**Kick-off: rapid gel tank**

Genotyping labs that work from 96-well plates want to check a whole plate in one quick run. We will make them a horizontal rapid agarose gel electrophoresis tank, 400 a year.

**Gel**
- 96 samples and 12 markers per run, one marker beside every eight samples, loaded from above by 8-channel pipette (tips at 9 mm, 63 mm over eight).
- Gels 4 to 5 mm thick, cast on the bench without tape. Wells hold 20 µl in a 4 mm gel, with 0.5 mm of gel beneath and 10 mm of clear run ahead.
- The gel lifts out whole, bending 3 mm at most, and fits a 220 x 120 mm imager window.
- Users can replace a damaged well former without tools.

**Running**
- Supplies give 150 V dc and take plain 4 mm plugs, 19 mm long. We want at least 6 V/cm for 20 minutes on 200 ml of buffer (1.5 mS/cm), staying below 55 °C from a 20 °C start.
- 3 mm of wall above the liquid with a 5 mm gel; no drop lost in 30 minutes.
- With the lid shut, gas escapes and the dye stays visible.

**Safety (IEC 61010-1)**
- Lid on or off, a 12 mm test finger reaches nothing live.
- Both poles part before the lid has risen 15 mm. A reversed lid must not power the tank.
- The lid pulls off with 25 N at most.

**Limits**
- 300 x 140 x 110 mm, stored or running, including lead ends but not cables. 1 kg dry, without leads.
- Agarose poured at 60 °C; detergent and dilute bleach.
- Expect 10 N sideways on any guide from a crooked lid, 5 N on small features when wiped, and 20 N to free the well formers from the gel.

We are a labware maker with machining, sheet cutting, forming, bonding, printing and sheet-metal work in house, and outside moulders, casters, platers, rubber and wire suppliers.

# The design

## Twelve rows in one gel

One marker per eight samples makes rows of nine wells at 9 mm pitch, and twelve rows. At 15 mm row pitch, a 1.5 mm well leaves 13.5 mm of run. With 12 mm behind the first row and 23 mm ahead of the last, the gel is 200 x 100 mm and fits the imager.

A well is 6 mm wide. In a 4 mm gel with 1 mm left beneath, it holds 6 x 1.5 x 3 = 27 µl.

## Field, heat and depth

The wires lie 220 mm apart, 10 mm beyond each end of the gel: 150 V / 22 cm = 6.8 V/cm.

The tank is 224 x 100 mm inside. A 5 mm gel and 200 ml of buffer stand 300 ml / 224 cm² = 13.4 mm deep. The gel lies on a 1 mm plate in a bed sunk 1 mm, so this depth is the same from wire to wire. The current is 150 x 0.15 x 0.1 x 0.0134 / 0.22 = 0.137 A, or about 20 W. Twenty minutes warm 0.3 kg of liquid by 20 x 1200 / (0.3 x 4180) = 19 K, and by about 24 K once the better conduction of warm buffer is counted. No cooling is needed.

## Choices weighed

| Question | Taken | Alternative | Why it loses |
|---|---|---|---|
| Well layout | 12 rows of 9 | 6 rows of 18, gel 180 wide and 100 long | Wires 120 mm apart across a wider tank draw about 66 W at 150 V: some 65 K of heating |
| Casting | In the tank, between two dams | Separate tray | Needs its own end seals, and a second set of accurate faces for the combs |
| Well formers | Twelve equal combs | One 108-tooth piece | One broken tooth scraps it, and its large tool makes only 400 a year |
| Cutting the power | Lid carries both leads | Leads on the tank, switch at the lid | The switch must break 150 V dc on both poles beside splashing buffer |

## Dams that wedge

Each 1.5 mm dam slides down 1.7 mm grooves in the walls into a groove 0.5 mm below the bed. Its ends and the wall grooves taper 1 in 20. Its foot is 103.1 mm long between groove bottoms 103.0 mm apart, so it slides freely until the last millimetre and then wedges 0.05 mm at each end. LDPE is soft enough to seat against acrylic. The first agarose sets in the small corner gaps.

## Lifting 108 teeth together

Each comb drops through a slot in a carrier and hangs by its ears. The carrier slides like a drawer on two ledged rails under a frame plate, which shuts the ears in. Two thumb screws clamp it, so a comb is changed without tools.

The rails stand on the tank walls and stop the teeth 1 mm over the plate. The floor is cemented on a gauge from the rim, so the thickness of the floor sheet does not change that gap.

## The lid is the switch

Two 6 mm acetal pegs guide the frame, then the lid. Two 4 mm posts stand on the end blocks, and matching sockets hang in the lid. The shut lid rests by its ledges on the blocks. Each post's spring, 4.25 mm across, is squeezed into a 4 mm bore, and this friction also holds the lid.

- The springs leave the sockets after about 5 mm of lift. A post's bare tip could still brush its socket up to 10 mm.
- Both posts are at the rear, so a reversed lid lands on them and stays open.
- With the comb frame in, the lid rests on the frame and its sockets stay 4 mm above the posts.
- Each socket sits in a shroud of 4.8 mm bore, 6.5 mm deep, because it may be live with the lid off.
- A tank 25 K warmer than its lid grows 239 x 0.00007 x 25 = 0.42 mm between pegs. The 6.6 mm peg holes allow 0.6 mm, and the lead ends float 0.25 mm each way.

A run makes about 25 ml of hydrogen (0.137 A x 1.2 for the warming buffer x 1200 s / 193,000 C/mol x 24 l/mol). It leaves through the 8 mm space over each block and the 3 mm gap inside each lid end.

A 10 N push at a peg's tip, 38 mm up, gives 380 / 21.2 = 18 MPa in 6 mm acetal. The 3 mm thread neck alone would see 143 MPa, so the peg sits 5 mm deep in a close seat.

## Wires that never pierce the tank

Each wire leaves its tag in a channel in the block's top, goes down a PTFE sleeve in the rear corner and crosses in a floor groove. Epoxy seals the solder and the tag's tail. The blocks stand 1 mm above the walls, so a spill goes over the sides, away from the posts.

## Pieces and processes

| Pieces | Material | Process | What it asks |
|---|---|---|---|
| Floor, side walls, rails, stop bar | Acrylic | Routed from sheet; showing edges of walls and rails polished | Grooves wider than the cutter; true cemented edges |
| Frame plate, lid top, skirts, lid ends | Acrylic | Routed, showing edges polished | Cemented edges left as cut |
| End blocks | Acrylic | Milled, drilled, tapped | Outside radii; blind holes |
| Carrier | Acrylic | Milled on both sides, drilled | True thickness |
| Backing plate | Acrylic | Laser-cut, tabs bent hot | Reliefs beside the tabs |
| Dams | LDPE | Routed | Sealing ends cut in one pass |
| Combs, 4,800 a year | PC | Injection moulded | Even 1.5 mm wall |
| Pegs, thumb screws | Acetal | Turned | Threads, as acetal takes no cement |
| Collars | Acrylic | Turned | Can be cemented to the lid |
| Potting | Cast epoxy | Poured | Pocket open upward |

Bought: the posts with their springs, wave washers, solder tags, 0.25 mm platinum wire, PTFE sleeving, and finished leads that snap into the collars. The wave washers keep the tags pressed as the acrylic creeps.

## Order of assembly

1. Cement the walls to the floor, then the blocks; leak-test.
2. Solder and sleeve the wires and lay them in. Fit pegs, washers and posts, then pour the potting.
3. Lay in the backing plate; push in the dams.
4. Cement rails and stop bar under the frame plate against the shimmed carrier. Hang the combs in the carrier, slide it in, fit the thumb screws and lower the frame.
5. Cement the lid and collars; snap in the leads.

## Check against the brief

| Target | Verdict |
|---|---|
| 96 + 12 wells, 9 mm pitch | Met |
| 20 µl wells | Met: 27 µl |
| 0.5 mm of gel beneath | Met: 1.0 mm; 0.8 mm if the carrier's unclamped cathode end drops onto its ledges |
| 10 mm run | Met: 13.5 mm; about 11.9 mm if neighbouring combs lean together |
| Imager window | Met: 200 x 100 mm |
| Gel bends 3 mm at most | About 1.6 mm calculated lengthwise, plus some sag across the plate, which is still to be worked out; to be tested. If the two pass 3 mm, the tabs must be wider |
| Former changed without tools | Met |
| Gels of 4 to 5 mm cast without tape | Two dams close the bed; their seal is to be tested |
| 6 V/cm | Met: 6.8 |
| Plain 4 mm supply plugs | 19 mm long, in sleeves that slide back flush with the grip; whether they go fully home in a plain supply socket, and stay there against the sleeve's spring, is to be tested |
| Below 55 °C | About 44 °C calculated; to be tested |
| 3 mm of wall above liquid | Met: 3.6 mm |
| No leak | To be tested, with warm agarose too, since LDPE grows more than acrylic: 103 x 0.00013 x 40 = 0.5 mm more from 20 to 60 °C, against 0.1 mm of wedge. A dam can so bow off its seat, and needs ends that yield or a material that grows like the walls |
| Gas escapes, dye visible | Gas: met, through the open ends. Dye: the lid is clear, but fogging over warm buffer is to be tested, and a dark dye hardly shows on the black backing plate, which must become a light one |
| Test finger | Met at the tank with the lid shut or off: gaps up to 2.3 mm at the sides, 3.3 mm at the ends and under 6 mm at the rounded corners, shroud mouth 6 mm. To be tested with the lid tilted. At a supply plug pulled out with the supply on, the sleeve keeps off a finger laid on without force. Missed under a 10 N push, which drives the sleeve back |
| Poles part by 15 mm | Met when the lid is lifted level: 10 mm. Missed when it is lifted by one end: that pole parts, but the far one can still touch. Both posts must stand at one end, and the lid's other end must stay held down at both corners until they part; a lift by one corner is to be tested |
| Reversed lid | Met: its sockets come down 80 mm from the posts |
| Lid pull 25 N | About 16 N estimated; to be tested |
| 300 x 140 x 110 mm | Met: 270 x 122 mm, 80 mm high running, 94 mm stored |
| 1 kg dry | Met: tank 0.23, plate and dams 0.03, comb frame 0.37, lid 0.25 = 0.88 kg. Frame plate and lid top in 6 mm sheet instead of 4 mm would add 0.14 kg and miss |
| 60 °C, detergent, bleach | Met by the materials (LDPE softens near 90 °C, acrylic near 100 °C) if bleach is rinsed off, since it slowly attacks acetal; strong alcohol and ketones craze acrylic |
| 10 N on guides, 5 N on teeth | Met: 18 and 22 MPa, where acetal and PC yield near 60; a post's brass neck sees 10 x 22 / 2.65 = 83 MPa of some 200. Not shown for 5 N on a wire or its sleeve: the pull on the platinum has to be worked out, and the sleeve may need a clip |
| 20 N to free the combs | Met: about 5 MPa in the frame plate, where acrylic breaks near 70 |

Trade-offs I accept: a 6 mm gel would leave only 2.7 mm of wall. Only colour guards against swapping the plugs at the supply.

One thing I don't accept is a bare pin on a supply plug: pulled out with the supply on, it is live through the buffer. The leads are bought with plugs whose spring-loaded sleeve follows the pin out of a plain socket and ends 1 mm past its tip. A 12 mm finger dips only 6 - √(6² - 2.15²) = 0.4 mm into the sleeve's 4.3 mm mouth. But the sleeve's spring starts at about 1 N, and 1 - 0.4 = 0.6 mm of give lets the finger touch the pin, so the standard's 10 N push gets through. A spring that withstood 10 N would throw the plug out of the supply, whose socket grips it with about 7 N. The sleeve still needs a catch that holds it out until the user frees it to plug in. These leads cost more, and the sleeve has to be tried with the test finger.

I have yet to put the lid that opens from one end into the model that follows. Still to be worked out are the catches at its other end, and a covered way for the far wire to reach the posts. This lid holds up the release, and so do the sleeve's catch, not yet in the model either, and its trial, as each keeps 150 V away from fingers.

design.py (build123d, millimetres) builds the pieces and their assembly, and ends with product, the parts list, where each made piece names the folder of its shop programs. Its other words: bodies: what moves as one, the first standing still; joins: how the copies of a body hold; joints: a tree, each at 0 in the pose drawn; after: joints that move first; holds_by: the pair that keeps a setting, or hand, or load; loose: taken away before the rest moves; flexible: thin and springy; stops: copies that meet at the end of a range; cables: drawn only; order: each copy with the way it comes from, and how far; show: about six seconds of the product at work; comes_out: pulls right out; bends: pressed aside as the other moves; in_place: wound, tied or threaded where it sits; yearly: how many are made in a year; spec: the ratings, loads, sizes and flows of such a product; turn: leaves its place by turning; fills: oil, gas, sand, potting or vacuum in a vessel, not drawn.

FILE: design.py
"""Horizontal rapid agarose gel tank: 12 combs of 9 teeth, gel cast in the tank, lid-borne leads."""
from math import cos, radians, sin

from build123d import *


# Tank. The floor is cemented on a gauge from the rim, so that sheet thickness doesn't reach the wells.
GEL_L, GEL_W = 200, 100
TANK_L, WALL_H, WALL, FLOOR_T = 224, 21, 5, 4
TANK_W = GEL_W + 2 * WALL
BLOCK_T, BLOCK_R = 15, 7
BLOCK_H = WALL_H + 1  # an overfilled tank spills over its sides, away from the posts
PEG_X = (TANK_L + BLOCK_T) / 2  # pegs and posts stand on the blocks' centre lines
POST_Y = 40
PEGS, POSTS = [(-PEG_X, 0), (PEG_X, 0)], [(-PEG_X, POST_Y), (PEG_X, POST_Y)]
PLATE_T, PLAY = 1.5, 0.2  # dams and combs, and their play in a slot
SLOT_W = PLATE_T + PLAY
BED_Z = FLOOR_T - 1  # the bed is sunk, and its ends stop the backing plate short of the wires
DAM_Z = BED_Z - 0.5  # bottom of the dams' grooves in the floor
GROOVE_END = DAM_Z + 0.3  # centre of the round end of their grooves in the walls
WALL_GROOVE, DAM_TAPER, DAM_GRIP = 1.5, 1 / 20, 0.05  # a dam wedges between the walls in its last millimetre
DAM_X, DAM_W, DAM_H = (GEL_L + SLOT_W) / 2, GEL_W + 2 * (WALL_GROOVE + DAM_GRIP), 18
NOTCH_W, NOTCH_H, NOTCH_R = 20, 6, 1
BACKING_L, BACKING_W, BACKING_T, BACKING_R = GEL_L - 2 * PLAY, GEL_W - 2 * PLAY, 1, 1
TAB_W, TAB_H, TAB_Y, TAB_LIP, TAB_BEND, TAB_RELIEF = 30, 17, 49.5, 8, 1.5, 1.5  # two hooked tabs lift plate and gel
TAB_ROOT = TAB_Y - TAB_BEND - BACKING_T
M4, M4_PITCH, M4_CORE, M4_NECK, M4_RELIEF = 4, 0.7, 3.3, 3, 1.5
STUD_L, TAP_DEPTH, DRILL_DEPTH = 10, 17.5, 19  # threads in the blocks
M4_STUD = [(M4_NECK / 2, -STUD_L), (M4 / 2, (M4 - M4_NECK) / 2 - STUD_L), (M4 / 2, -M4_RELIEF), (M4_NECK / 2, -M4_RELIEF), (M4_NECK / 2, 0)]
PEG_D, PEG_H, PEG_TIP = 6, 38, 1.5
PEG_SEAT_D, PEG_SEAT = 6.1, 5  # the seat takes side loads off the peg's neck

# Electrodes, placed from the foot of their post. Tag and wire are soldered on the bench, then potted in the block.
TAG_D, TAG_HOLE, TAG_T, TAG_W, TAG_CRANK, TAG_END, TAG_DROP = 7, 4.3, 0.4, 3, 4, 10, 1.5  # M4 solder tag
POCKET_W, POCKET_FROM, POCKET_TO, CHANNEL = 4, 3.5, 11, 2
WIRE_D, WIRE_X, WIRE_Y, WIRE_Z, WIRE_BEND, WIRE_GROOVE = 0.25, 110, 9, -CHANNEL / 2, 1.5, 1.5  # platinum
WIRE_RUN = PEG_X - WIRE_X
SLEEVE_D, SLEEVE_BORE, SLEEVE_FROM, SLEEVE_END = 1, 0.4, 4, BED_Z + 2 - BLOCK_H

# Posts: 4 mm plugs, 19 long, each with a lantern spring 0.25 over the socket's bore
HEX_AF, HEX_H, RING_D, PIN_Z, POST_H, PIN_D, PIN_TIP = 7, 2, 5.5, 3, 22, 3.7, 1.2
WASHER_D, WASHER_BORE, WASHER_T = 9, 4.3, 0.5  # DIN 137 M4: keeps the tag pressed as the block creeps
POST_Z = BLOCK_H + TAG_T + WASHER_T
WAIST_D, WAIST_Z, WAIST_L = 3.2, 10.5, 10
PIN = [(RING_D / 2, HEX_H), (RING_D / 2, PIN_Z), (PIN_D / 2, PIN_Z), (PIN_D / 2, WAIST_Z), (WAIST_D / 2, WAIST_Z),
       (WAIST_D / 2, WAIST_Z + WAIST_L), (PIN_D / 2, WAIST_Z + WAIST_L), (PIN_D / 2, POST_H)]
LANTERN_L, LANTERN_D, LANTERN_T = 9.6, 4.25, 0.2
LANTERN_BAND, LANTERN_SEAM, LEAVES, LEAF_GAP = 1, 0.3, 4, 1.4
LANTERN_Z = POST_Z + WAIST_Z + WAIST_L / 2

# Comb frame. Rails and stop bar are cemented against the shimmed carrier, which sets its play.
FRAME_L, FRAME_T, FRAME_R = 250, 4, 4
PEG_HOLE, POST_HOLE, M4_CLEAR = 6.6, 6, 4.8
RAIL_L, RAIL_W, RAIL_H, LEDGE_W = 197, 8, 11, 4
RAIL_END = 93  # rails and carrier end flush toward the anode
FRAME_Z = WALL_H + RAIL_H
STOP_W, STOP_L = 8, 92
CARRIER_L, CARRIER_W, CARRIER_T, CARRIER_R = RAIL_L - STOP_W, TANK_W - 2 * (RAIL_W - LEDGE_W + PLAY), 8, 2
LEDGE_H = RAIL_H - CARRIER_T - PLAY  # the carrier slides in under the plate like a drawer
RAIL_X, CARRIER_X, STOP_X = RAIL_END - RAIL_L / 2, RAIL_END - CARRIER_L / 2, RAIL_END - CARRIER_L - STOP_W / 2
ROWS, ROW_PITCH, FIRST_ROW = 12, 15, -88
ROW_XS = [FIRST_ROW + i * ROW_PITCH for i in range(ROWS)]
EAR_GROOVE, COMB_SLOT = 4, 79.5  # the plate shuts the combs' ears in their grooves
RELIEF_L, RELIEF_W, RELIEF_H = 83, 3, 2  # each slot widens at the underside
TEETH, TOOTH_PITCH = 9, 9  # 8-channel pipette at pitch 9, and one marker well
TOOTH_W, TOOTH_L, TOOTH_GAP = 6, 10, 1
GATE_ROOM = 1  # the stub of the gate, on an ear's end, stays inside the carrier's side
COMB_W, COMB_R, EAR_SPAN, EAR_H = (TEETH - 1) * TOOTH_PITCH + TOOTH_W, 0.5, CARRIER_W - 2 * GATE_ROOM, EAR_GROOVE - PLAY
COMB_H = FRAME_Z - EAR_GROOVE - (BED_Z + BACKING_T + TOOTH_GAP)  # from the ears down
PULL_X, PULL_L, PULL_W, PULL_H = 85, 30, 8, 4  # finger recess under the carrier's end
KNOB_X, KNOB_Y = 86, 25  # the thumb screws clamp the carrier up against the plate
KNOBS = [(KNOB_X, -KNOB_Y), (KNOB_X, KNOB_Y)]
FRAME_HOLES = [(PEGS, PEG_HOLE), (POSTS, POST_HOLE), (KNOBS, M4_CLEAR)]
KNOB_D, KNOB_H, KNOB_FOOT, KNOB_CONE, KNOB_R = 11, 7.5, 7, 2.5, 1
SCREW_L, SCREW_PLAIN, SCREW_LEAD = FRAME_T + CARRIER_T, 2.5, 0.4  # the thread runs out with no neck
SCREW = [(M4 / 2 - SCREW_LEAD, -SCREW_L), (M4 / 2, SCREW_LEAD - SCREW_L), (M4 / 2, 0),
         (KNOB_FOOT / 2, 0), (KNOB_D / 2, KNOB_CONE), (KNOB_D / 2, KNOB_H)]

LID_L, LID_W, LID_H, LID_T, LID_END_T, LID_END_R = 260, 122, 22, 4, 5, 2
REST_W, REST_H = 8, 8  # ledges stand the shut lid on the blocks: fingers get under its edge and gas leaves at its ends
LID_Z = FRAME_Z + FRAME_T + REST_H  # underside of its top
LID_DROP, SKIRT_H, LID_END_Z = FRAME_Z + FRAME_T - BLOCK_H, LID_H - LID_T, LID_Z + LID_T - LID_H / 2
COLLAR_D, COLLAR_H, COLLAR_R = 17, 12, 1
COLLAR_HOLE, SPIGOT_D = 14.1, 14
COLLAR_BORE, CATCH_D = 9, 10.8  # a lead snaps in, and floats 0.25 each way to find its post
SOCKET_Z = LID_Z + LID_T + COLLAR_H

# Leads, crimped and moulded at both ends. The separate supply limits the current and trips on overload.
CABLE_D = 4
SOCKET_BORE, SOCKET_DEPTH, SOCKET_LEAD, SOCKET_L = 4, 19, 0.4, 11  # 4 mm socket
CUP_Z, CUP_D, CUP_L = 17, 2, 4  # crimp barrel
SOCKET = [(3, -SOCKET_L), (3, -4), (2.5, -4), (2.5, -2), (3, -2), (3, 10), (CABLE_D / 2, 10), (CABLE_D / 2, CUP_Z)]
SHROUD_D, SHROUD_L, SHROUD_LEAD = 4.8, 6.5, 0.6  # keeps a finger off the live socket
NOSE_D, NOSE_L, BARB_D, BARB_Z = 8.5, SOCKET_L + SHROUD_L, 10.2, -COLLAR_H - 0.1
FLANGE_D, FLANGE_H, FLANGE_R, BOOT_NECK, BOOT_H = 15, 3.5, 1, 23, 34
BOOT = [(4, -NOSE_L), (BARB_D / 2, BARB_Z - 1), (BARB_D / 2, BARB_Z), (NOSE_D / 2, BARB_Z), (NOSE_D / 2, 0),
        (FLANGE_D / 2, 0), (FLANGE_D / 2, FLANGE_H), (5.2, FLANGE_H), (4.8, BOOT_NECK), (3.8, BOOT_H)]
BOOT_ROOM = [(SHROUD_D / 2 + SHROUD_LEAD, -NOSE_L), (SHROUD_D / 2, SHROUD_LEAD - NOSE_L), (SHROUD_D / 2, -SOCKET_L), *SOCKET, (CABLE_D / 2, BOOT_H)]
BOOT_CORE, BOOT_SLOT, BOOT_WEB, BOOT_PITCH, BOOT_SLOTS = 6, 1.2, 2, 2.7, 4
GRIP_L, GRIP_D, GRIP_GROOVE = 65, 11, 1.2
GRIP = [(3.8, -GRIP_L), (GRIP_D / 2, -54), (GRIP_D / 2, -42), (4.8, -32), (4.8, -1), (4, 0)]
GRIP_GROOVES = [(4.2, -62), (4.7, -59), (5.2, -56), *[(5.8, z) for z in range(-53, -40, 3)]]
PLUG_L, PLUG_SHANK, CRIMP_D, PLUG_TIP = 19, 36, 2.5, 1.2
GUARD_OUT, GUARD_BORE, GUARD_D, GUARD_FOOT_D, GUARD_FOOT = PLUG_L + 1, 4.3, 6.4, 7.4, 2  # the plug's spring-loaded sleeve
GUARD_LIP, GUARD_PLAY, GUARD_ROOM = 2, 0.2, 28  # the grip takes in the whole sleeve and its shut spring
PLUG_PIN = [(CRIMP_D / 2, -PLUG_SHANK), (CRIMP_D / 2, 0), (1.9, 0), (1.9, 2), (1.6, 2.5), (2, 7), (2, 11), (1.6, 15), (1.9, 15.5), (1.9, PLUG_L)]
SLIT_W, SLIT_L, SLIT_Z = 0.5, 11, 9  # between the spring's leaves
RED_PLUG, BLACK_PLUG = (-138, -94, -32), (-133, -186, -80)
COIL_X, COIL_Y, COIL_R, COIL_START, COIL_SLACK = -249, 20, 38, 68, 8
TIE_R, TIE_D, TIE_TAIL = 5.4, 1.2, 7

UP = (Align.CENTER, Align.CENTER, Align.MIN)
DOWN = (Align.CENTER, Align.CENTER, Align.MAX)
ON_EDGE = (Align.CENTER, Align.MIN, Align.MIN)


def half_section(points):
    """A turned piece's section from (radius, z) points, closed along the axis."""
    return Polygon((0, points[0][1]), *points, (0, points[-1][1]), align=None, mode=Mode.PRIVATE)


def make_floor():
    with BuildPart() as floor:
        Box(TANK_L, GEL_W, FLOOR_T, align=UP)
        with Locations((0, 0, BED_Z)):
            Box(GEL_L, GEL_W, FLOOR_T, align=UP, mode=Mode.SUBTRACT)
        with Locations((-WIRE_X, 0, BED_Z), (WIRE_X, 0, BED_Z)):
            Box(WIRE_GROOVE, GEL_W, FLOOR_T, align=UP, mode=Mode.SUBTRACT)
        with Locations((-DAM_X, 0, DAM_Z), (DAM_X, 0, DAM_Z)):
            Box(SLOT_W, GEL_W, FLOOR_T, align=UP, mode=Mode.SUBTRACT)
    return floor.part


def make_side_wall():
    """Lies on its outer face; y is the height. The dams' grooves deepen toward the rim."""
    with BuildPart() as wall:
        Box(TANK_L, WALL_H, WALL, align=ON_EDGE)
        with BuildSketch(Plane((0, DAM_Z, WALL - WALL_GROOVE), x_dir=(1, 0, 0), z_dir=(0, DAM_TAPER, 1))):
            with Locations((0, GROOVE_END - DAM_Z + WALL_H / 2)), GridLocations(2 * DAM_X, 0, 2, 1):
                SlotCenterToCenter(WALL_H, SLOT_W, rotation=90)
        extrude(amount=WALL, dir=(0, 0, 1), mode=Mode.SUBTRACT)
    return wall.part


def wire_bed(side):
    """The pocket for the tag's tail, and the channel from it to the block's inner face."""
    with BuildSketch() as bed:
        with Locations((0, (POCKET_FROM + POCKET_TO) / 2)):
            RectangleRounded(POCKET_W, POCKET_TO - POCKET_FROM, CHANNEL / 2)
        with Locations((-side * BLOCK_T / 4, WIRE_Y)):
            Rectangle(BLOCK_T / 2, CHANNEL)
    return bed.sketch


def make_end_block(side):
    """side is +1 at the anode and -1 at the cathode."""
    with BuildPart() as block:
        Box(BLOCK_T, TANK_W, BLOCK_H, align=UP)
        fillet(block.edges().filter_by(Axis.Z).group_by(Axis.X)[-1 if side > 0 else 0], BLOCK_R)
        with Locations((0, 0, BLOCK_H), (0, POST_Y, BLOCK_H)):
            Hole(M4 / 2, TAP_DEPTH)
            Hole(M4_CORE / 2, DRILL_DEPTH)
        with Locations((0, 0, BLOCK_H)):
            Hole(PEG_SEAT_D / 2, PEG_SEAT)
        extrude(Pos(0, POST_Y, BLOCK_H) * wire_bed(side), -CHANNEL, mode=Mode.SUBTRACT)
    return block.part


def make_red_block():
    return make_end_block(1)


def make_black_block():
    return make_end_block(-1)


def make_peg():
    with BuildPart() as peg:
        with BuildSketch(Plane.XZ):
            add(half_section(M4_STUD + [(PEG_D / 2, 0), (PEG_D / 2, PEG_SEAT + PEG_H)]))
        revolve()
        fillet(peg.edges().sort_by(Axis.Z)[-1], PEG_TIP)
    return peg.part


def make_post():
    with BuildPart() as post:
        with BuildSketch(Plane.XZ):
            add(half_section(M4_STUD + PIN))
        revolve()
        fillet(post.edges().sort_by(Axis.Z)[-1], PIN_TIP)
        with BuildSketch():
            RegularPolygon(HEX_AF / 2, 6, major_radius=False)
        extrude(amount=HEX_H)
    return post.part


def make_lantern():
    """Two split bands that close on the post's waist, and four bowed leaves between them."""
    bore, end, free = WAIST_D / 2, LANTERN_L / 2, LANTERN_L / 2 - LANTERN_BAND
    inside = [(bore, end), (bore, free), (LANTERN_D / 2 - LANTERN_T, LANTERN_BAND)]
    inside += [(r, -z) for r, z in reversed(inside)]
    with BuildPart() as lantern:
        with BuildSketch(Plane.XZ):
            Polygon(*inside, *[(r + LANTERN_T, z) for r, z in reversed(inside)], align=None)
        revolve()
        with PolarLocations(bore, LEAVES):
            Box(2 * bore, LEAF_GAP, 2 * free, mode=Mode.SUBTRACT)
        with Locations((bore, 0)):
            Box(2 * bore, LANTERN_SEAM, LANTERN_L, mode=Mode.SUBTRACT)
    return lantern.part


def make_washer():
    with BuildPart() as washer:
        Cylinder(WASHER_D / 2, WASHER_T, align=UP)
        Hole(WASHER_BORE / 2)
    return washer.part


def make_tag():
    with BuildPart() as tag:
        with BuildSketch(Plane.YZ):
            Polygon((0, 0), (TAG_CRANK, 0), (TAG_CRANK, -TAG_DROP), (TAG_END, -TAG_DROP), (TAG_END, TAG_T - TAG_DROP),
                    (TAG_CRANK + TAG_T, TAG_T - TAG_DROP), (TAG_CRANK + TAG_T, TAG_T), (0, TAG_T), align=None)
        extrude(amount=TAG_W / 2, both=True)
        Cylinder(TAG_D / 2, TAG_T, align=UP)
        Hole(TAG_HOLE / 2)
    return tag.part


def make_electrode(side):
    """From the tag's tail along the channel, down the rear corner and across the tank."""
    start, x, low = (0, WIRE_Y, WIRE_Z), -side * WIRE_RUN, BED_Z + WIRE_D / 2 - BLOCK_H
    with BuildPart() as wire:
        with BuildLine() as path:
            FilletPolyline(start, (x, WIRE_Y, WIRE_Z), (x, WIRE_Y, low), (x, -GEL_W / 2 - POST_Y, low), radius=WIRE_BEND)
        with BuildSketch(Plane(start, z_dir=(1, 0, 0))):
            Circle(WIRE_D / 2)
        sweep(path=path.line)
    return wire.part


def make_sleeve():
    """Covers the wire from the potting to the floor, so that only the cross run works."""
    start = (-SLEEVE_FROM, 0, WIRE_Z)
    with BuildPart() as sleeve:
        with BuildLine() as path:
            FilletPolyline(start, (-WIRE_RUN, 0, WIRE_Z), (-WIRE_RUN, 0, SLEEVE_END), radius=WIRE_BEND)
        with BuildSketch(Plane(start, z_dir=(1, 0, 0))):
            Circle(SLEEVE_D / 2)
            Circle(SLEEVE_BORE / 2, mode=Mode.SUBTRACT)
        sweep(path=path.line)
    return sleeve.part


def make_potting(side):
    """Shuts the channel and the sleeve's end, so that buffer meets neither solder nor brass."""
    tag = make_tag()
    with BuildPart() as potting:
        extrude(wire_bed(side), -CHANNEL)
        add(tag, mode=Mode.SUBTRACT)
        for d, start in ((WIRE_D, 0), (SLEEVE_D, SLEEVE_FROM)):
            with Locations((-side * start, WIRE_Y, WIRE_Z)):
                Cylinder(d / 2, WIRE_RUN, rotation=(0, -side * 90, 0), align=UP, mode=Mode.SUBTRACT)
    return potting.part


def make_anode_potting():
    return make_potting(1)


def make_cathode_potting():
    return make_potting(-1)


def make_dam():
    """Its foot seals on the floor, and its tapered ends in the walls."""
    foot, top = DAM_W / 2, DAM_W / 2 + DAM_TAPER * DAM_H
    with BuildPart() as dam:
        with BuildSketch():
            Polygon((-foot, 0), (foot, 0), (top, DAM_H), (-top, DAM_H), align=None)
            with Locations((0, DAM_H)):
                RectangleRounded(NOTCH_W, 2 * NOTCH_H, NOTCH_R, mode=Mode.SUBTRACT)
        extrude(amount=PLATE_T)
    return dam.part


def make_backing_plate():
    """The gel's tray: a tab stands along each wall, its lip turned in over the buffer."""
    with BuildPart() as plate:
        with BuildSketch():
            RectangleRounded(BACKING_L, BACKING_W, BACKING_R)
            with GridLocations(0, BACKING_W, 1, 2):
                Rectangle(TAB_W + 2 * TAB_RELIEF, BACKING_W - 2 * TAB_ROOT, mode=Mode.SUBTRACT)
        extrude(amount=BACKING_T)
        with BuildSketch(Plane.YZ.shift_origin((0, 0, TAB_H / 2))):
            RectangleRounded(2 * TAB_Y, TAB_H, TAB_BEND + BACKING_T)
            RectangleRounded(2 * (TAB_Y - BACKING_T), TAB_H - 2 * BACKING_T, TAB_BEND, mode=Mode.SUBTRACT)
            with Locations((0, TAB_H / 2)):
                Rectangle(2 * (TAB_Y - TAB_LIP), TAB_H, mode=Mode.SUBTRACT)
        extrude(amount=TAB_W / 2, both=True)
        fillet(plate.edges().filter_by(Axis.Z).group_by(Axis.Z)[-1], BACKING_R)
    return plate.part


def make_frame_plate():
    with BuildPart() as plate:
        with BuildSketch():
            RectangleRounded(FRAME_L, TANK_W, FRAME_R)
            for places, d in FRAME_HOLES:
                with Locations(*places):
                    Circle(d / 2, mode=Mode.SUBTRACT)
        extrude(amount=FRAME_T)
    return plate.part


def make_rail():
    """Lies on its outer face; y is the height. The carrier slides on its ledge."""
    with BuildPart() as rail:
        Box(RAIL_L, RAIL_H, RAIL_W - LEDGE_W, align=ON_EDGE)
        Box(RAIL_L, LEDGE_H, RAIL_W, align=ON_EDGE)
    return rail.part


def make_stop_bar():
    with BuildPart() as bar:
        Box(STOP_W, STOP_L, CARRIER_T, align=UP)
    return bar.part


def make_carrier():
    """The combs hang through its slots, with their ears in the grooves. Origin over the tank's middle."""
    with BuildPart() as carrier:
        with BuildSketch():
            with Locations((CARRIER_X, 0)):
                RectangleRounded(CARRIER_L, CARRIER_W, CARRIER_R)
            with Locations(*[(x, 0) for x in ROW_XS]):
                SlotOverall(COMB_SLOT, SLOT_W, rotation=90, mode=Mode.SUBTRACT)
            with Locations(*KNOBS):
                Circle(M4 / 2, mode=Mode.SUBTRACT)
        extrude(amount=-CARRIER_T)
        with Locations(*[(x, 0) for x in ROW_XS]):
            Box(SLOT_W, CARRIER_W, EAR_GROOVE, align=DOWN, mode=Mode.SUBTRACT)
        with BuildSketch(Plane.XY.offset(-CARRIER_T)):
            with Locations(*[(x, 0) for x in ROW_XS]):
                SlotOverall(RELIEF_L, RELIEF_W, rotation=90)
        extrude(amount=RELIEF_H, mode=Mode.SUBTRACT)
        with BuildSketch(Plane.XY.offset(-CARRIER_T)):
            with Locations((PULL_X, 0)):
                SlotOverall(PULL_L, PULL_W, rotation=90)
        extrude(amount=PULL_H, mode=Mode.SUBTRACT)
    return carrier.part


def make_comb():
    """Origin between the undersides of its ears; the teeth point to -y."""
    gullet = TOOTH_PITCH - TOOTH_W
    with BuildPart() as comb:
        with BuildSketch() as flat:
            Rectangle(EAR_SPAN, EAR_H, align=(Align.CENTER, Align.MIN))
            Rectangle(COMB_W, COMB_H, align=(Align.CENTER, Align.MAX))
            with Locations((0, -COMB_H)), GridLocations(TOOTH_PITCH, 0, TEETH - 1, 1):
                SlotOverall(2 * TOOTH_L, gullet, rotation=90, mode=Mode.SUBTRACT)
            corners = flat.vertices().filter_by(lambda v: abs(v.Y + COMB_H) < 0.01 or v.Y > -0.01)
            fillet(corners, COMB_R)
        extrude(amount=PLATE_T / 2, both=True)
    return comb.part


def make_thumb_screw():
    with BuildPart() as screw:
        with BuildSketch(Plane.XZ):
            add(half_section(SCREW))
        revolve()
        fillet(screw.edges().sort_by(Axis.Z)[-1], KNOB_R)
    return screw.part


def make_lid_top():
    with BuildPart() as top:
        Box(LID_L, LID_W, LID_T, align=UP)
        with Locations(*PEGS):
            Hole(PEG_HOLE / 2)
        with Locations(*POSTS):
            Hole(COLLAR_HOLE / 2)
    return top.part


def make_skirt():
    """Lies on its outer face; y runs down from the lid's top."""
    with BuildPart() as skirt:
        Box(LID_L, SKIRT_H, LID_T, align=ON_EDGE)
        Box(LID_L, REST_H, REST_W, align=ON_EDGE)
    return skirt.part


def make_lid_end():
    with BuildPart() as end:
        with BuildSketch():
            RectangleRounded(LID_W, LID_H, LID_END_R)
        extrude(amount=LID_END_T)
    return end.part


def make_collar():
    with BuildPart() as collar:
        Cylinder(COLLAR_D / 2, COLLAR_H, align=UP)
        fillet(collar.edges().sort_by(Axis.Z)[-1], COLLAR_R)
        Cylinder(SPIGOT_D / 2, LID_T, align=DOWN)
        with Locations(Location((0, 0, -LID_T), (180, 0, 0))):
            CounterBoreHole(COLLAR_BORE / 2, CATCH_D / 2, LID_T)
    return collar.part


def make_socket():
    with BuildPart() as socket:
        with BuildSketch(Plane.XZ):
            add(half_section(SOCKET))
        revolve()
        with Locations(Location((0, 0, -SOCKET_L), (180, 0, 0))):
            CounterSinkHole(SOCKET_BORE / 2, SOCKET_BORE / 2 + SOCKET_LEAD, SOCKET_DEPTH, 90)
        with Locations((0, 0, CUP_Z)):
            Hole(CUP_D / 2, CUP_L)
    return socket.part


def make_boot():
    """Moulded end of the bought lead: it covers the whole socket and grips the jacket. Crossed slots let its tail bend."""
    with BuildPart() as boot:
        with BuildSketch(Plane.XZ) as section:
            add(half_section(BOOT))
            fillet(section.vertices().group_by(Axis.X)[-1].sort_by(Axis.Y)[-1], FLANGE_R)
            add(half_section(BOOT_ROOM), mode=Mode.SUBTRACT)
        revolve()
        for i in range(BOOT_SLOTS):
            with BuildSketch(Plane.XY.offset(BOOT_NECK + i * BOOT_PITCH)):
                Circle(COLLAR_D / 2)
                Circle(BOOT_CORE / 2, mode=Mode.SUBTRACT)
                Rectangle(COLLAR_D, BOOT_WEB, rotation=90 * i, mode=Mode.SUBTRACT)
            extrude(amount=BOOT_SLOT, mode=Mode.SUBTRACT)
    return boot.part


def make_plug_grip():
    """Moulded end of the bought lead; the pin leaves it at z = 0."""
    with BuildPart() as grip:
        with BuildSketch(Plane.XZ):
            add(half_section(GRIP))
            with Locations(*GRIP_GROOVES):
                Rectangle(GRIP_GROOVE, GRIP_GROOVE, mode=Mode.SUBTRACT)
        revolve()
        with Locations(Location((0, 0, -GRIP_L), (180, 0, 0))):
            CounterBoreHole(CRIMP_D / 2, CABLE_D / 2, GRIP_L - PLUG_SHANK)
        Hole((GUARD_D + GUARD_PLAY) / 2, GUARD_LIP)
        with Locations((0, 0, -GUARD_LIP)):
            Hole((GUARD_FOOT_D + GUARD_PLAY) / 2, GUARD_ROOM - GUARD_LIP)
    return grip.part


def make_plug_guard():
    """The plug's sleeve, held out over the pin by a spring in the grip. A plain socket pushes it back."""
    with BuildPart() as guard:
        with Locations((0, 0, -GUARD_LIP - GUARD_FOOT)):
            Cylinder(GUARD_FOOT_D / 2, GUARD_FOOT, align=UP)
            Cylinder(GUARD_D / 2, GUARD_FOOT + GUARD_LIP + GUARD_OUT, align=UP)
        Hole(GUARD_BORE / 2)
    return guard.part


def make_plug_pin():
    with BuildPart() as pin:
        with BuildSketch(Plane.XZ):
            add(half_section(PLUG_PIN))
        revolve()
        fillet(pin.edges().sort_by(Axis.Z)[-1], PLUG_TIP)
        with Locations((0, 0, SLIT_Z)), PolarLocations(SOCKET_BORE / 2, LEAVES, start_angle=45):
            Box(2 * SLIT_W, SLIT_W, SLIT_L, mode=Mode.SUBTRACT)
    return pin.part


def plug_place(x, y, heading):
    return Location((x, y, GRIP_D / 2)) * Rot(Z=heading) * Rot(Y=90)


def on_coil(angle, out=0, up=0):
    """A place on the coiled leads, measured from the middle of the bundle."""
    return Location((COIL_X, COIL_Y, TIE_R + TIE_D / 2 + up), COIL_START + angle) * Pos(X=COIL_R + out)


def lead(side, plug, finish, way_in, way_out):
    """From the socket's cup through its boot, round the coil, and into the plug's pin."""
    along, half = [cos(radians(plug[2])), sin(radians(plug[2])), 0], CABLE_D / 2
    turns = [on_coil(a, side * half + COIL_SLACK * max(sin(radians(a)), 0), half) for a in range(0, 316, 45)]
    turns += [on_coil(a, side * half, -half) for a in range(0, 181, 45)]
    coil = [list(place.position) for place in turns]
    through = [["lid", [side * PEG_X, POST_Y, SOCKET_Z + z], [0, 0, 1]] for z in (CUP_Z, BOOT_H)]
    through += [["lid", way_in[0]]] + [["tank", p] for p in way_in[1:] + coil + way_out]
    through += [["tank", list((plug_place(*plug) * Pos(Z=-z)).position), along] for z in (GRIP_L, PLUG_SHANK)]
    return {"d": CABLE_D, "finish": finish, "through": through}


def twist_tie(angle):
    loops = [on_coil(angle + a / 90 - 4, TIE_R * sin(radians(a)), TIE_R * cos(radians(a))) for a in range(0, 721, 60)]
    tails = [on_coil(angle + 8 * s, 4 * s, TIE_R + TIE_TAIL) for s in (-1, 1)]
    return {"d": TIE_D, "finish": BLACK, "through": [["tank", list(p.position)] for p in (tails[0], *loops, tails[1])]}


if __name__ == "__main__":
    wall, peg, post, sleeve, dam = make_side_wall(), make_peg(), make_post(), make_sleeve(), make_dam()
    rail, comb, screw, skirt, lid_end = make_rail(), make_comb(), make_thumb_screw(), make_skirt(), make_lid_end()
    collar, socket, boot, washer = make_collar(), make_socket(), make_boot(), make_washer()
    tag, lantern, grip, pin, guard = make_tag(), make_lantern(), make_plug_grip(), make_plug_pin(), make_plug_guard()
    along, across = Rot(X=90), Rot(Z=90) * Rot(X=90)  # flat pieces stood on edge
    both_sides = [Rot(Z=180), Rot(Z=0)]
    assembly = Compound(children=[
        Location() * make_floor(),  # Floor-1
        *[turn * Location((0, TANK_W / 2, 0)) * along * wall for turn in both_sides],  # Side wall
        Location((-PEG_X, 0, 0)) * make_black_block(),  # Black block-1
        Location((PEG_X, 0, 0)) * make_red_block(),  # Red block-1
        *[Location((x, y, BLOCK_H - PEG_SEAT)) * peg for x, y in PEGS],  # Peg
        *[Location((x, y, POST_Z)) * post for x, y in POSTS],  # Post
        *[Location((x, y, LANTERN_Z)) * lantern for x, y in POSTS],  # Contact spring
        *[Location((x, y, BLOCK_H)) * tag for x, y in POSTS],  # Solder tag
        *[Location((x, y, BLOCK_H + TAG_T)) * washer for x, y in POSTS],  # Wave washer
        Location((-PEG_X, POST_Y, BLOCK_H)) * make_electrode(-1),  # Cathode wire-1
        Location((PEG_X, POST_Y, BLOCK_H)) * make_electrode(1),  # Anode wire-1
        *[Location((x, y + WIRE_Y, BLOCK_H)) * turn * sleeve for (x, y), turn in zip(POSTS, both_sides)],  # Sleeve
        Location((-PEG_X, POST_Y, BLOCK_H)) * make_cathode_potting(),  # Cathode potting-1
        Location((PEG_X, POST_Y, BLOCK_H)) * make_anode_potting(),  # Anode potting-1
        Location((0, 0, BED_Z)) * make_backing_plate(),  # Backing plate-1
        *[turn * Location((DAM_X - PLATE_T / 2, 0, DAM_Z)) * across * dam for turn in both_sides],  # Dam
        Location((0, 0, FRAME_Z)) * make_frame_plate(),  # Frame plate-1
        *[Location((RAIL_X, 0, WALL_H)) * turn * Location((0, TANK_W / 2, 0)) * along * rail for turn in both_sides],  # Rail
        Location((STOP_X, 0, FRAME_Z - CARRIER_T)) * make_stop_bar(),  # Stop bar-1
        Location((0, 0, FRAME_Z)) * make_carrier(),  # Carrier-1
        *[Location((x, 0, FRAME_Z - EAR_GROOVE)) * across * comb for x in ROW_XS],  # Comb
        *[Location((x, y, FRAME_Z + FRAME_T)) * screw for x, y in KNOBS],  # Thumb screw
        Location((0, 0, LID_Z)) * make_lid_top(),  # Lid top-1
        *[turn * Location((0, -LID_W / 2, LID_Z)) * Rot(X=-90) * skirt for turn in both_sides],  # Skirt
        Rot(Z=180) * Location((LID_L / 2, 0, LID_END_Z)) * across * lid_end,  # Black lid end-1
        Location((LID_L / 2, 0, LID_END_Z)) * across * lid_end,  # Red lid end-1
        *[Location((x, y, LID_Z + LID_T)) * collar for x, y in POSTS],  # Collar
        *[Location((x, y, SOCKET_Z)) * socket for x, y in POSTS],  # Socket
        Location((-PEG_X, POST_Y, SOCKET_Z)) * boot,  # Black boot-1
        Location((PEG_X, POST_Y, SOCKET_Z)) * boot,  # Red boot-1
        plug_place(*BLACK_PLUG) * grip,  # Black plug-1
        plug_place(*RED_PLUG) * grip,  # Red plug-1
        *[plug_place(*at) * pin for at in (BLACK_PLUG, RED_PLUG)],  # Plug pin
        *[plug_place(*at) * guard for at in (BLACK_PLUG, RED_PLUG)],  # Plug sleeve
    ])


def made(folder, material, finish, **more):
    return {"folder": folder, "material": material, "finish": finish, **more}


def threads(male, places, top, bottom):
    return [{"male": male, "d": M4, "pitch": M4_PITCH, "from": [x, y, top], "to": [x, y, bottom]} for x, y in places]


def put(*copies, way=(0, 0, 1), travel=30):
    return {"put": list(copies), "from": list(way), "travel": travel}


RED, BLACK, WHITE, MILKY = "#c8140f plastic", "#121212 plastic", "#f0eeee plastic", "#bcbec3 plastic"
ACETAL, PANEL_PLUG = "acetal (POM)", "4 mm panel plug with M4 stud, gold over nickel"
LEAD = "test lead 1 m, 0.75 mm2, with moulded 4 mm plug in spring-loaded sleeve, and shrouded snap-in 4 mm socket"
AXIS, Z = [(0, 0)], [0, 0, 1]
BLOCK_THREADS = [*threads(False, AXIS, BLOCK_H - PEG_SEAT, BLOCK_H - TAP_DEPTH), *threads(False, [(0, POST_Y)], BLOCK_H, BLOCK_H - TAP_DEPTH)]
STUD_THREAD = threads(True, AXIS, -M4_RELIEF, -STUD_L)
COMBS = [f"Comb-{i + 1}" for i in range(ROWS)]
LID_UP, LIFT, THREAD_OUT, UNSCREW = 85, 58, 360 * 11, 360 * 18
DAMS, SCREWS = {"cathode dam": -1, "anode dam": 1}, ["front screw", "rear screw"]
CONTACTS = [["Contact spring-1", "Socket-1"], ["Contact spring-2", "Socket-2"]]
WEDGES = [["Dam-2", "Side wall-1"], ["Dam-2", "Side wall-2"]]
FRAME_ASIDE = {"frame.slide": LIFT, "frame.turn": 180}

product = {
    "name": "Horizontal rapid agarose gel electrophoresis tank",
    "yearly": 400,
    "pieces": {
        "Floor": made("floor", "acrylic", "clear"),
        "Side wall": made("side_wall", "acrylic", "clear"),
        "Black block": made("black_block", "acrylic", BLACK, threads=BLOCK_THREADS),
        "Red block": made("red_block", "acrylic", RED, threads=BLOCK_THREADS),
        "Peg": made("peg", ACETAL, WHITE, threads=STUD_THREAD),
        "Post": {"bought": PANEL_PLUG, "material": "brass", "finish": "gold", "threads": STUD_THREAD},
        "Contact spring": {"bought": PANEL_PLUG, "material": "beryllium copper", "finish": "gold", "flexible": True},
        "Solder tag": {"bought": "cranked solder tag M4", "material": "brass", "finish": "brass"},
        "Wave washer": {"bought": "DIN137 M4", "material": "phosphor bronze", "finish": "gold"},
        "Cathode wire": {"bought": "platinum wire 0.25 x 140", "material": "platinum", "finish": "silver", "flexible": True},
        "Anode wire": {"bought": "platinum wire 0.25 x 140", "material": "platinum", "finish": "silver", "flexible": True},
        "Sleeve": {"bought": "PTFE sleeving 1 x 0.4", "material": "PTFE", "finish": WHITE, "flexible": True},
        "Cathode potting": made("cathode_potting", "cast epoxy", "clear"),
        "Anode potting": made("anode_potting", "cast epoxy", "clear"),
        "Backing plate": made("backing_plate", "acrylic", BLACK),
        "Dam": made("dam", "LDPE", WHITE),
        "Frame plate": made("frame_plate", "acrylic", "clear"),
        "Rail": made("rail", "acrylic", "clear"),
        "Stop bar": made("stop_bar", "acrylic", "clear"),
        "Carrier": made("carrier", "acrylic", "frosted clear", threads=threads(False, KNOBS, 0, -CARRIER_T)),
        "Comb": made("comb", "PC", MILKY),
        "Thumb screw": made("thumb_screw", ACETAL, WHITE, threads=threads(True, AXIS, -SCREW_PLAIN, -SCREW_L)),
        "Lid top": made("lid_top", "acrylic", "clear"),
        "Skirt": made("skirt", "acrylic", "clear"),
        "Black lid end": made("lid_end", "acrylic", BLACK),
        "Red lid end": made("lid_end", "acrylic", RED),
        "Collar": made("collar", "acrylic", WHITE),
        "Socket": {"bought": LEAD, "material": "brass", "finish": "nickel"},
        "Black boot": {"bought": LEAD, "material": "TPE", "finish": BLACK},
        "Red boot": {"bought": LEAD, "material": "TPE", "finish": RED},
        "Black plug": {"bought": LEAD, "material": "PVC", "finish": BLACK},
        "Red plug": {"bought": LEAD, "material": "PVC", "finish": RED},
        "Plug pin": {"bought": LEAD, "material": "brass", "finish": "nickel"},
        "Plug sleeve": {"bought": LEAD, "material": ACETAL, "finish": WHITE, "flexible": True},  # yields on its spring
    },
    "bodies": {
        "tank": ["Floor-1"],
        "backing": ["Backing plate-1"],
        "cathode dam": ["Dam-1"],
        "anode dam": ["Dam-2"],
        "frame": ["Frame plate-1", "Rail-1", "Rail-2", "Stop bar-1"],
        "carrier": ["Carrier-1", *COMBS],  # with the carrier drawn, each comb lifts out
        "front screw": ["Thumb screw-1"],
        "rear screw": ["Thumb screw-2"],
        "lid": ["Lid top-1", "Skirt-1", "Skirt-2", "Black lid end-1", "Red lid end-1", "Collar-1", "Collar-2", "Socket-1", "Socket-2", "Black boot-1", "Red boot-1"],
    },
    "joins": [
        *[[a, "Floor-1", "glue"] for a in ("Side wall-1", "Side wall-2", "Black block-1", "Red block-1")],
        *[[a, "Floor-1", "glue"] for a in ("Cathode wire-1", "Anode wire-1")],  # a bead at each end of the bare run
        *[[a, b, "glue"] for a in ("Side wall-1", "Side wall-2") for b in ("Black block-1", "Red block-1")],
        ["Cathode wire-1", "Solder tag-1", "solder"], ["Anode wire-1", "Solder tag-2", "solder"],
        ["Cathode potting-1", "Black block-1", "glue"], ["Anode potting-1", "Red block-1", "glue"],
        *[[a, "Frame plate-1", "glue"] for a in ("Rail-1", "Rail-2", "Stop bar-1")],
        *[[a, "Lid top-1", "glue"] for a in ("Skirt-1", "Skirt-2", "Black lid end-1", "Red lid end-1", "Collar-1", "Collar-2")],
        *[[a, b, "glue"] for a in ("Skirt-1", "Skirt-2") for b in ("Black lid end-1", "Red lid end-1")],
        ["Black boot-1", "Collar-1", "snap"], ["Red boot-1", "Collar-2", "snap"],
    ],
    "joints": [
        {"name": "lid", "type": "slide", "on": "tank", "moves": "lid", "at": [0, 0, LID_Z], "axis": Z, "range": [-LID_DROP, LID_UP], "loose": True,
         "after": FRAME_ASIDE, "holds_by": CONTACTS[0]},  # both contacts hold the shut lid; the stored lid rests on the frame
        {"name": "frame", "type": "turn-slide", "on": "tank", "moves": "frame", "at": [30, -80, FRAME_Z], "axis": Z,
         "range": {"slide": [0, LIFT], "turn": [0, 180]}, "loose": True, "after": {"lid": LID_UP, "frame.slide": LIFT}},
        *[{"name": name, "type": "turn-slide", "on": "tank", "moves": name, "at": [s * DAM_X, 65, DAM_Z], "axis": Z, "about": [0, 0, s],
           "range": {"slide": [0, LIFT], "turn": [0, 180]}, "loose": True, "after": {"lid": LID_UP, **FRAME_ASIDE, name + ".slide": LIFT},
           "holds_by": [f"Dam-{i}", "Side wall-1"]} for i, (name, s) in enumerate(DAMS.items(), 1)],
        {"name": "backing", "type": "slide", "on": "tank", "moves": "backing", "at": [0, 0, BED_Z], "axis": Z, "range": [0, WALL_H], "loose": True,
         "after": {"lid": LID_UP, **FRAME_ASIDE, **{d + ".slide": LIFT for d in DAMS}}},
        *[{"name": name, "type": "screw", "on": "carrier", "moves": name, "at": [x, y, FRAME_Z], "axis": Z, "pitch": M4_PITCH,
           "range": [0, UNSCREW], "comes_out": True, "after": {"lid": LID_UP}} for name, (x, y) in zip(SCREWS, KNOBS)],
        {"name": "carrier", "type": "slide", "on": "frame", "moves": "carrier", "at": [0, 0, FRAME_Z], "axis": [1, 0, 0], "range": [0, CARRIER_L], "comes_out": True,
         "after": {"lid": LID_UP, **FRAME_ASIDE, **dict.fromkeys(SCREWS, UNSCREW)}},
    ],
    "stops": [
        {"joint": "lid", "at": -LID_DROP, "between": ["Skirt-1", "Red block-1"]},
        {"joint": "frame.slide", "at": 0, "between": ["Rail-1", "Side wall-1"]},
        *[{"joint": name + ".slide", "at": 0, "between": [f"Dam-{i}", "Floor-1"]} for i, name in enumerate(DAMS, 1)],
        {"joint": "carrier", "at": 0, "between": ["Carrier-1", "Stop bar-1"]},
    ],
    "bends": CONTACTS,
    "cables": [
        lead(-1, BLACK_PLUG, BLACK, [[-112, 52, 120], [-108, 78, 122], [-125, 100, 80], [-167, 105, 25], [-205, 80, 6]], [[-238, -33, 2], [-210, -61, 2], [-167, -94, 3]]),
        lead(1, RED_PLUG, RED, [[100, 50, 98], [28, 85, 69], [-32, 105, 43], [-83, 112, 12], [-130, 85, 3], [-190, 57, 4]], [[-236, -33, 6]]),
        twist_tie(0), twist_tie(180),
    ],
    "order": [
        {"put": ["Floor-1"]},
        put("Side wall-1", way=(0, -1, 0)), put("Side wall-2", way=(0, 1, 0)),
        put("Black block-1", way=(-1, 0, 0)), put("Red block-1", way=(1, 0, 0)),
        {"group": "cathode", "steps": [{"put": ["Solder tag-1"]}, put("Cathode wire-1"), {"put": ["Sleeve-1"], "in_place": "threaded"}]},
        {"group": "anode", "steps": [{"put": ["Solder tag-2"]}, put("Anode wire-1"), {"put": ["Sleeve-2"], "in_place": "threaded"}]},
        put("@cathode"), put("@anode"),
        put("Peg-1", "Peg-2", "Wave washer-1", "Wave washer-2"), put("Post-1", "Contact spring-1"), put("Post-2", "Contact spring-2"),
        {"put": ["Cathode potting-1", "Anode potting-1"], "in_place": "poured"},
        put("Backing plate-1", travel=60), put("Dam-1", "Dam-2", travel=60),
        {"group": "combs", "steps": [{"put": ["Carrier-1"]}, put(*COMBS)]},
        {"group": "frame", "steps": [
            {"put": ["Frame plate-1"]}, put("Rail-1", "Rail-2", way=(0, 0, -1)), put("Stop bar-1", way=(0, 0, -1)),
            put("@combs", way=(1, 0, 0), travel=230), put("Thumb screw-1", "Thumb screw-2")]},
        put("@frame", travel=60),
        {"group": "lid", "steps": [
            {"put": ["Lid top-1"]}, put("Skirt-1", "Skirt-2", way=(0, 0, -1)),
            put("Black lid end-1", way=(-1, 0, 0)), put("Red lid end-1", way=(1, 0, 0)),
            put("Collar-1", "Collar-2"), put("Black boot-1", "Socket-1"), put("Red boot-1", "Socket-2")]},
        put("@lid", travel=50),
        put("Black plug-1", "Plug pin-1", "Plug sleeve-1"), put("Red plug-1", "Plug pin-2", "Plug sleeve-2"),
    ],
    "show": [
        {"move": {"lid": LID_UP}, "seconds": 0.8},
        {"move": {"frame.slide": LIFT}, "seconds": 0.9},
        {"move": {"frame.turn": 180}, "seconds": 0.9},
        {"move": {"frame.slide": 0, **{d + ".slide": LIFT for d in DAMS}}, "seconds": 0.8},
        {"move": {**{d + ".turn": 180 for d in DAMS}, **dict.fromkeys(SCREWS, UNSCREW)}, "seconds": 0.8},
        {"move": {**{d + ".slide": 0 for d in DAMS}, "carrier": CARRIER_L / 2 + 2}, "seconds": 0.8},
        {"move": {"lid": -LID_DROP}, "seconds": 1.5},
    ],
    "fills": [{"in": "Floor-1", "of": "water", "litres": 0.3}],
    "spec": {
        "volts": 150, "watts": 20,
        "mates": [["Comb-1", "pitch 9"], ["Plug pin-1", "4 mm plug"], ["Socket-1", "4 mm socket"], ["Post-1", "4 mm plug"]],
        "wetted": ["Floor-1", "Side wall-1", "Black block-1", "Red block-1", "Backing plate-1", "Dam-1", "Comb-1", "Anode wire-1", "Cathode wire-1", "Sleeve-1",
                   "Anode potting-1", "Cathode potting-1"],
        "meets": ["water", "bleach"], "range_c": [4, 60],
        "acts": [
            {"act": "lift the stored lid off", "joint": "lid", "from": 0, "to": 40, "grip": "Lid top-1", "at": [0, 0, LID_Z + LID_T], "hold": "Floor-1",
             "by": ["weight"], "curve": [[0, 2.6], [40, 2.6]], "source": "worked"},
            {"act": "push a dam home", "joint": "anode dam.slide", "from": WALL_H, "to": 0, "grip": "Dam-2", "at": [DAM_X, -NOTCH_W, 16], "hold": "Floor-1",
             "by": WEDGES, "curve": [[WALL_H, 0], [1, 0], [0, 5]], "source": "worked"},
            {"act": "lower the comb frame", "joint": "frame.slide", "from": LIFT, "to": 0, "grip": "Frame plate-1", "at": [0, 0, FRAME_Z + FRAME_T], "hold": "Floor-1",
             "by": ["weight"], "curve": [[LIFT, -3.6], [0, -3.6]], "source": "worked"},
            {"act": "draw the combs", "joint": "frame.slide", "from": 0, "to": LIFT, "grip": "Frame plate-1", "at": [0, 0, FRAME_Z + FRAME_T], "hold": "Floor-1",
             "by": ["suction", "weight"], "curve": [[0, 3.6], [1, 12], [4, 6], [5, 3.6], [LIFT, 3.6]], "source": "estimated"},
            {"act": "draw a dam", "joint": "anode dam.slide", "from": 0, "to": WALL_H, "grip": "Dam-2", "at": [DAM_X, -NOTCH_W, 16], "hold": "Floor-1",
             "by": [*WEDGES, "adhesion of the set gel"], "curve": [[0, 7], [1, 3], [2, 1], [6, 0.1], [WALL_H, 0.1]], "source": "estimated"},
            {"act": "press the lid home", "joint": "lid", "from": 0, "to": -LID_DROP, "grip": "Lid top-1", "at": [0, POST_Y, LID_Z + LID_T], "hold": "Floor-1",
             "by": CONTACTS, "curve": [[0, -2.6], [-8.8, -2.6], [-10, 14], [-10.3, 8.4], [-LID_DROP, 8.4]], "source": "worked"},
            {"act": "plug into the supply", "mate": "4 mm socket", "from": 0, "to": PLUG_L, "grip": "Red plug-1", "at": list((plug_place(*RED_PLUG) * Pos(Z=-PLUG_SHANK)).position),
             "by": ["the plug's own lantern spring", "the sleeve's spring"], "curve": [[0, 1], [6, 2.1], [9, 12], [11, 9.2], [PLUG_L, 10]], "source": "estimated"},
            # One hand at each end, fingers under the lid and thumb on the peg; the curve is the sum of both
            {"act": "pull the lid off", "joint": "lid", "from": -LID_DROP, "to": 20, "grip": "Red lid end-1", "at": [(LID_L + LID_END_T) / 2, POST_Y, LID_Z - SKIRT_H], "hold": "Peg-2",
             "by": CONTACTS, "curve": [[-LID_DROP, 16], [-13.5, 13.6], [-10, 13.6], [-8.8, 2.6], [20, 2.6]], "source": "worked"},
            {"act": "lift the gel out", "joint": "backing", "from": 0, "to": WALL_H, "grip": "Backing plate-1", "at": [0, TAB_LIP - TAB_Y, BED_Z + TAB_H - BACKING_T], "hold": "Floor-1",
             "by": ["suction", "weight"], "curve": [[0, 0.2], [0.5, 2], [2, 1.2], [WALL_H, 1.2]], "source": "estimated"},  # by both tabs
            {"act": "undo a thumb screw", "joint": "front screw", "from": 0, "to": THREAD_OUT, "grip": "Thumb screw-1", "at": [KNOB_X, -KNOB_Y, LID_Z - 3], "hold": "Frame plate-1",
             "by": [["Thumb screw-1", "Frame plate-1"]], "curve": [[0, 100], [30, 5], [THREAD_OUT, 3]], "source": "estimated"},
            {"act": "slide the carrier out", "joint": "carrier", "from": 0, "to": CARRIER_L, "grip": "Carrier-1", "at": [PULL_X + PULL_W / 2, 0, FRAME_Z - CARRIER_T + PULL_H / 2], "hold": "Frame plate-1",
             "by": [["Carrier-1", "Rail-1"]], "curve": [[0, 0.7], [2, 0.5], [CARRIER_L, 0.5]], "source": "worked"},
        ],
    },
}
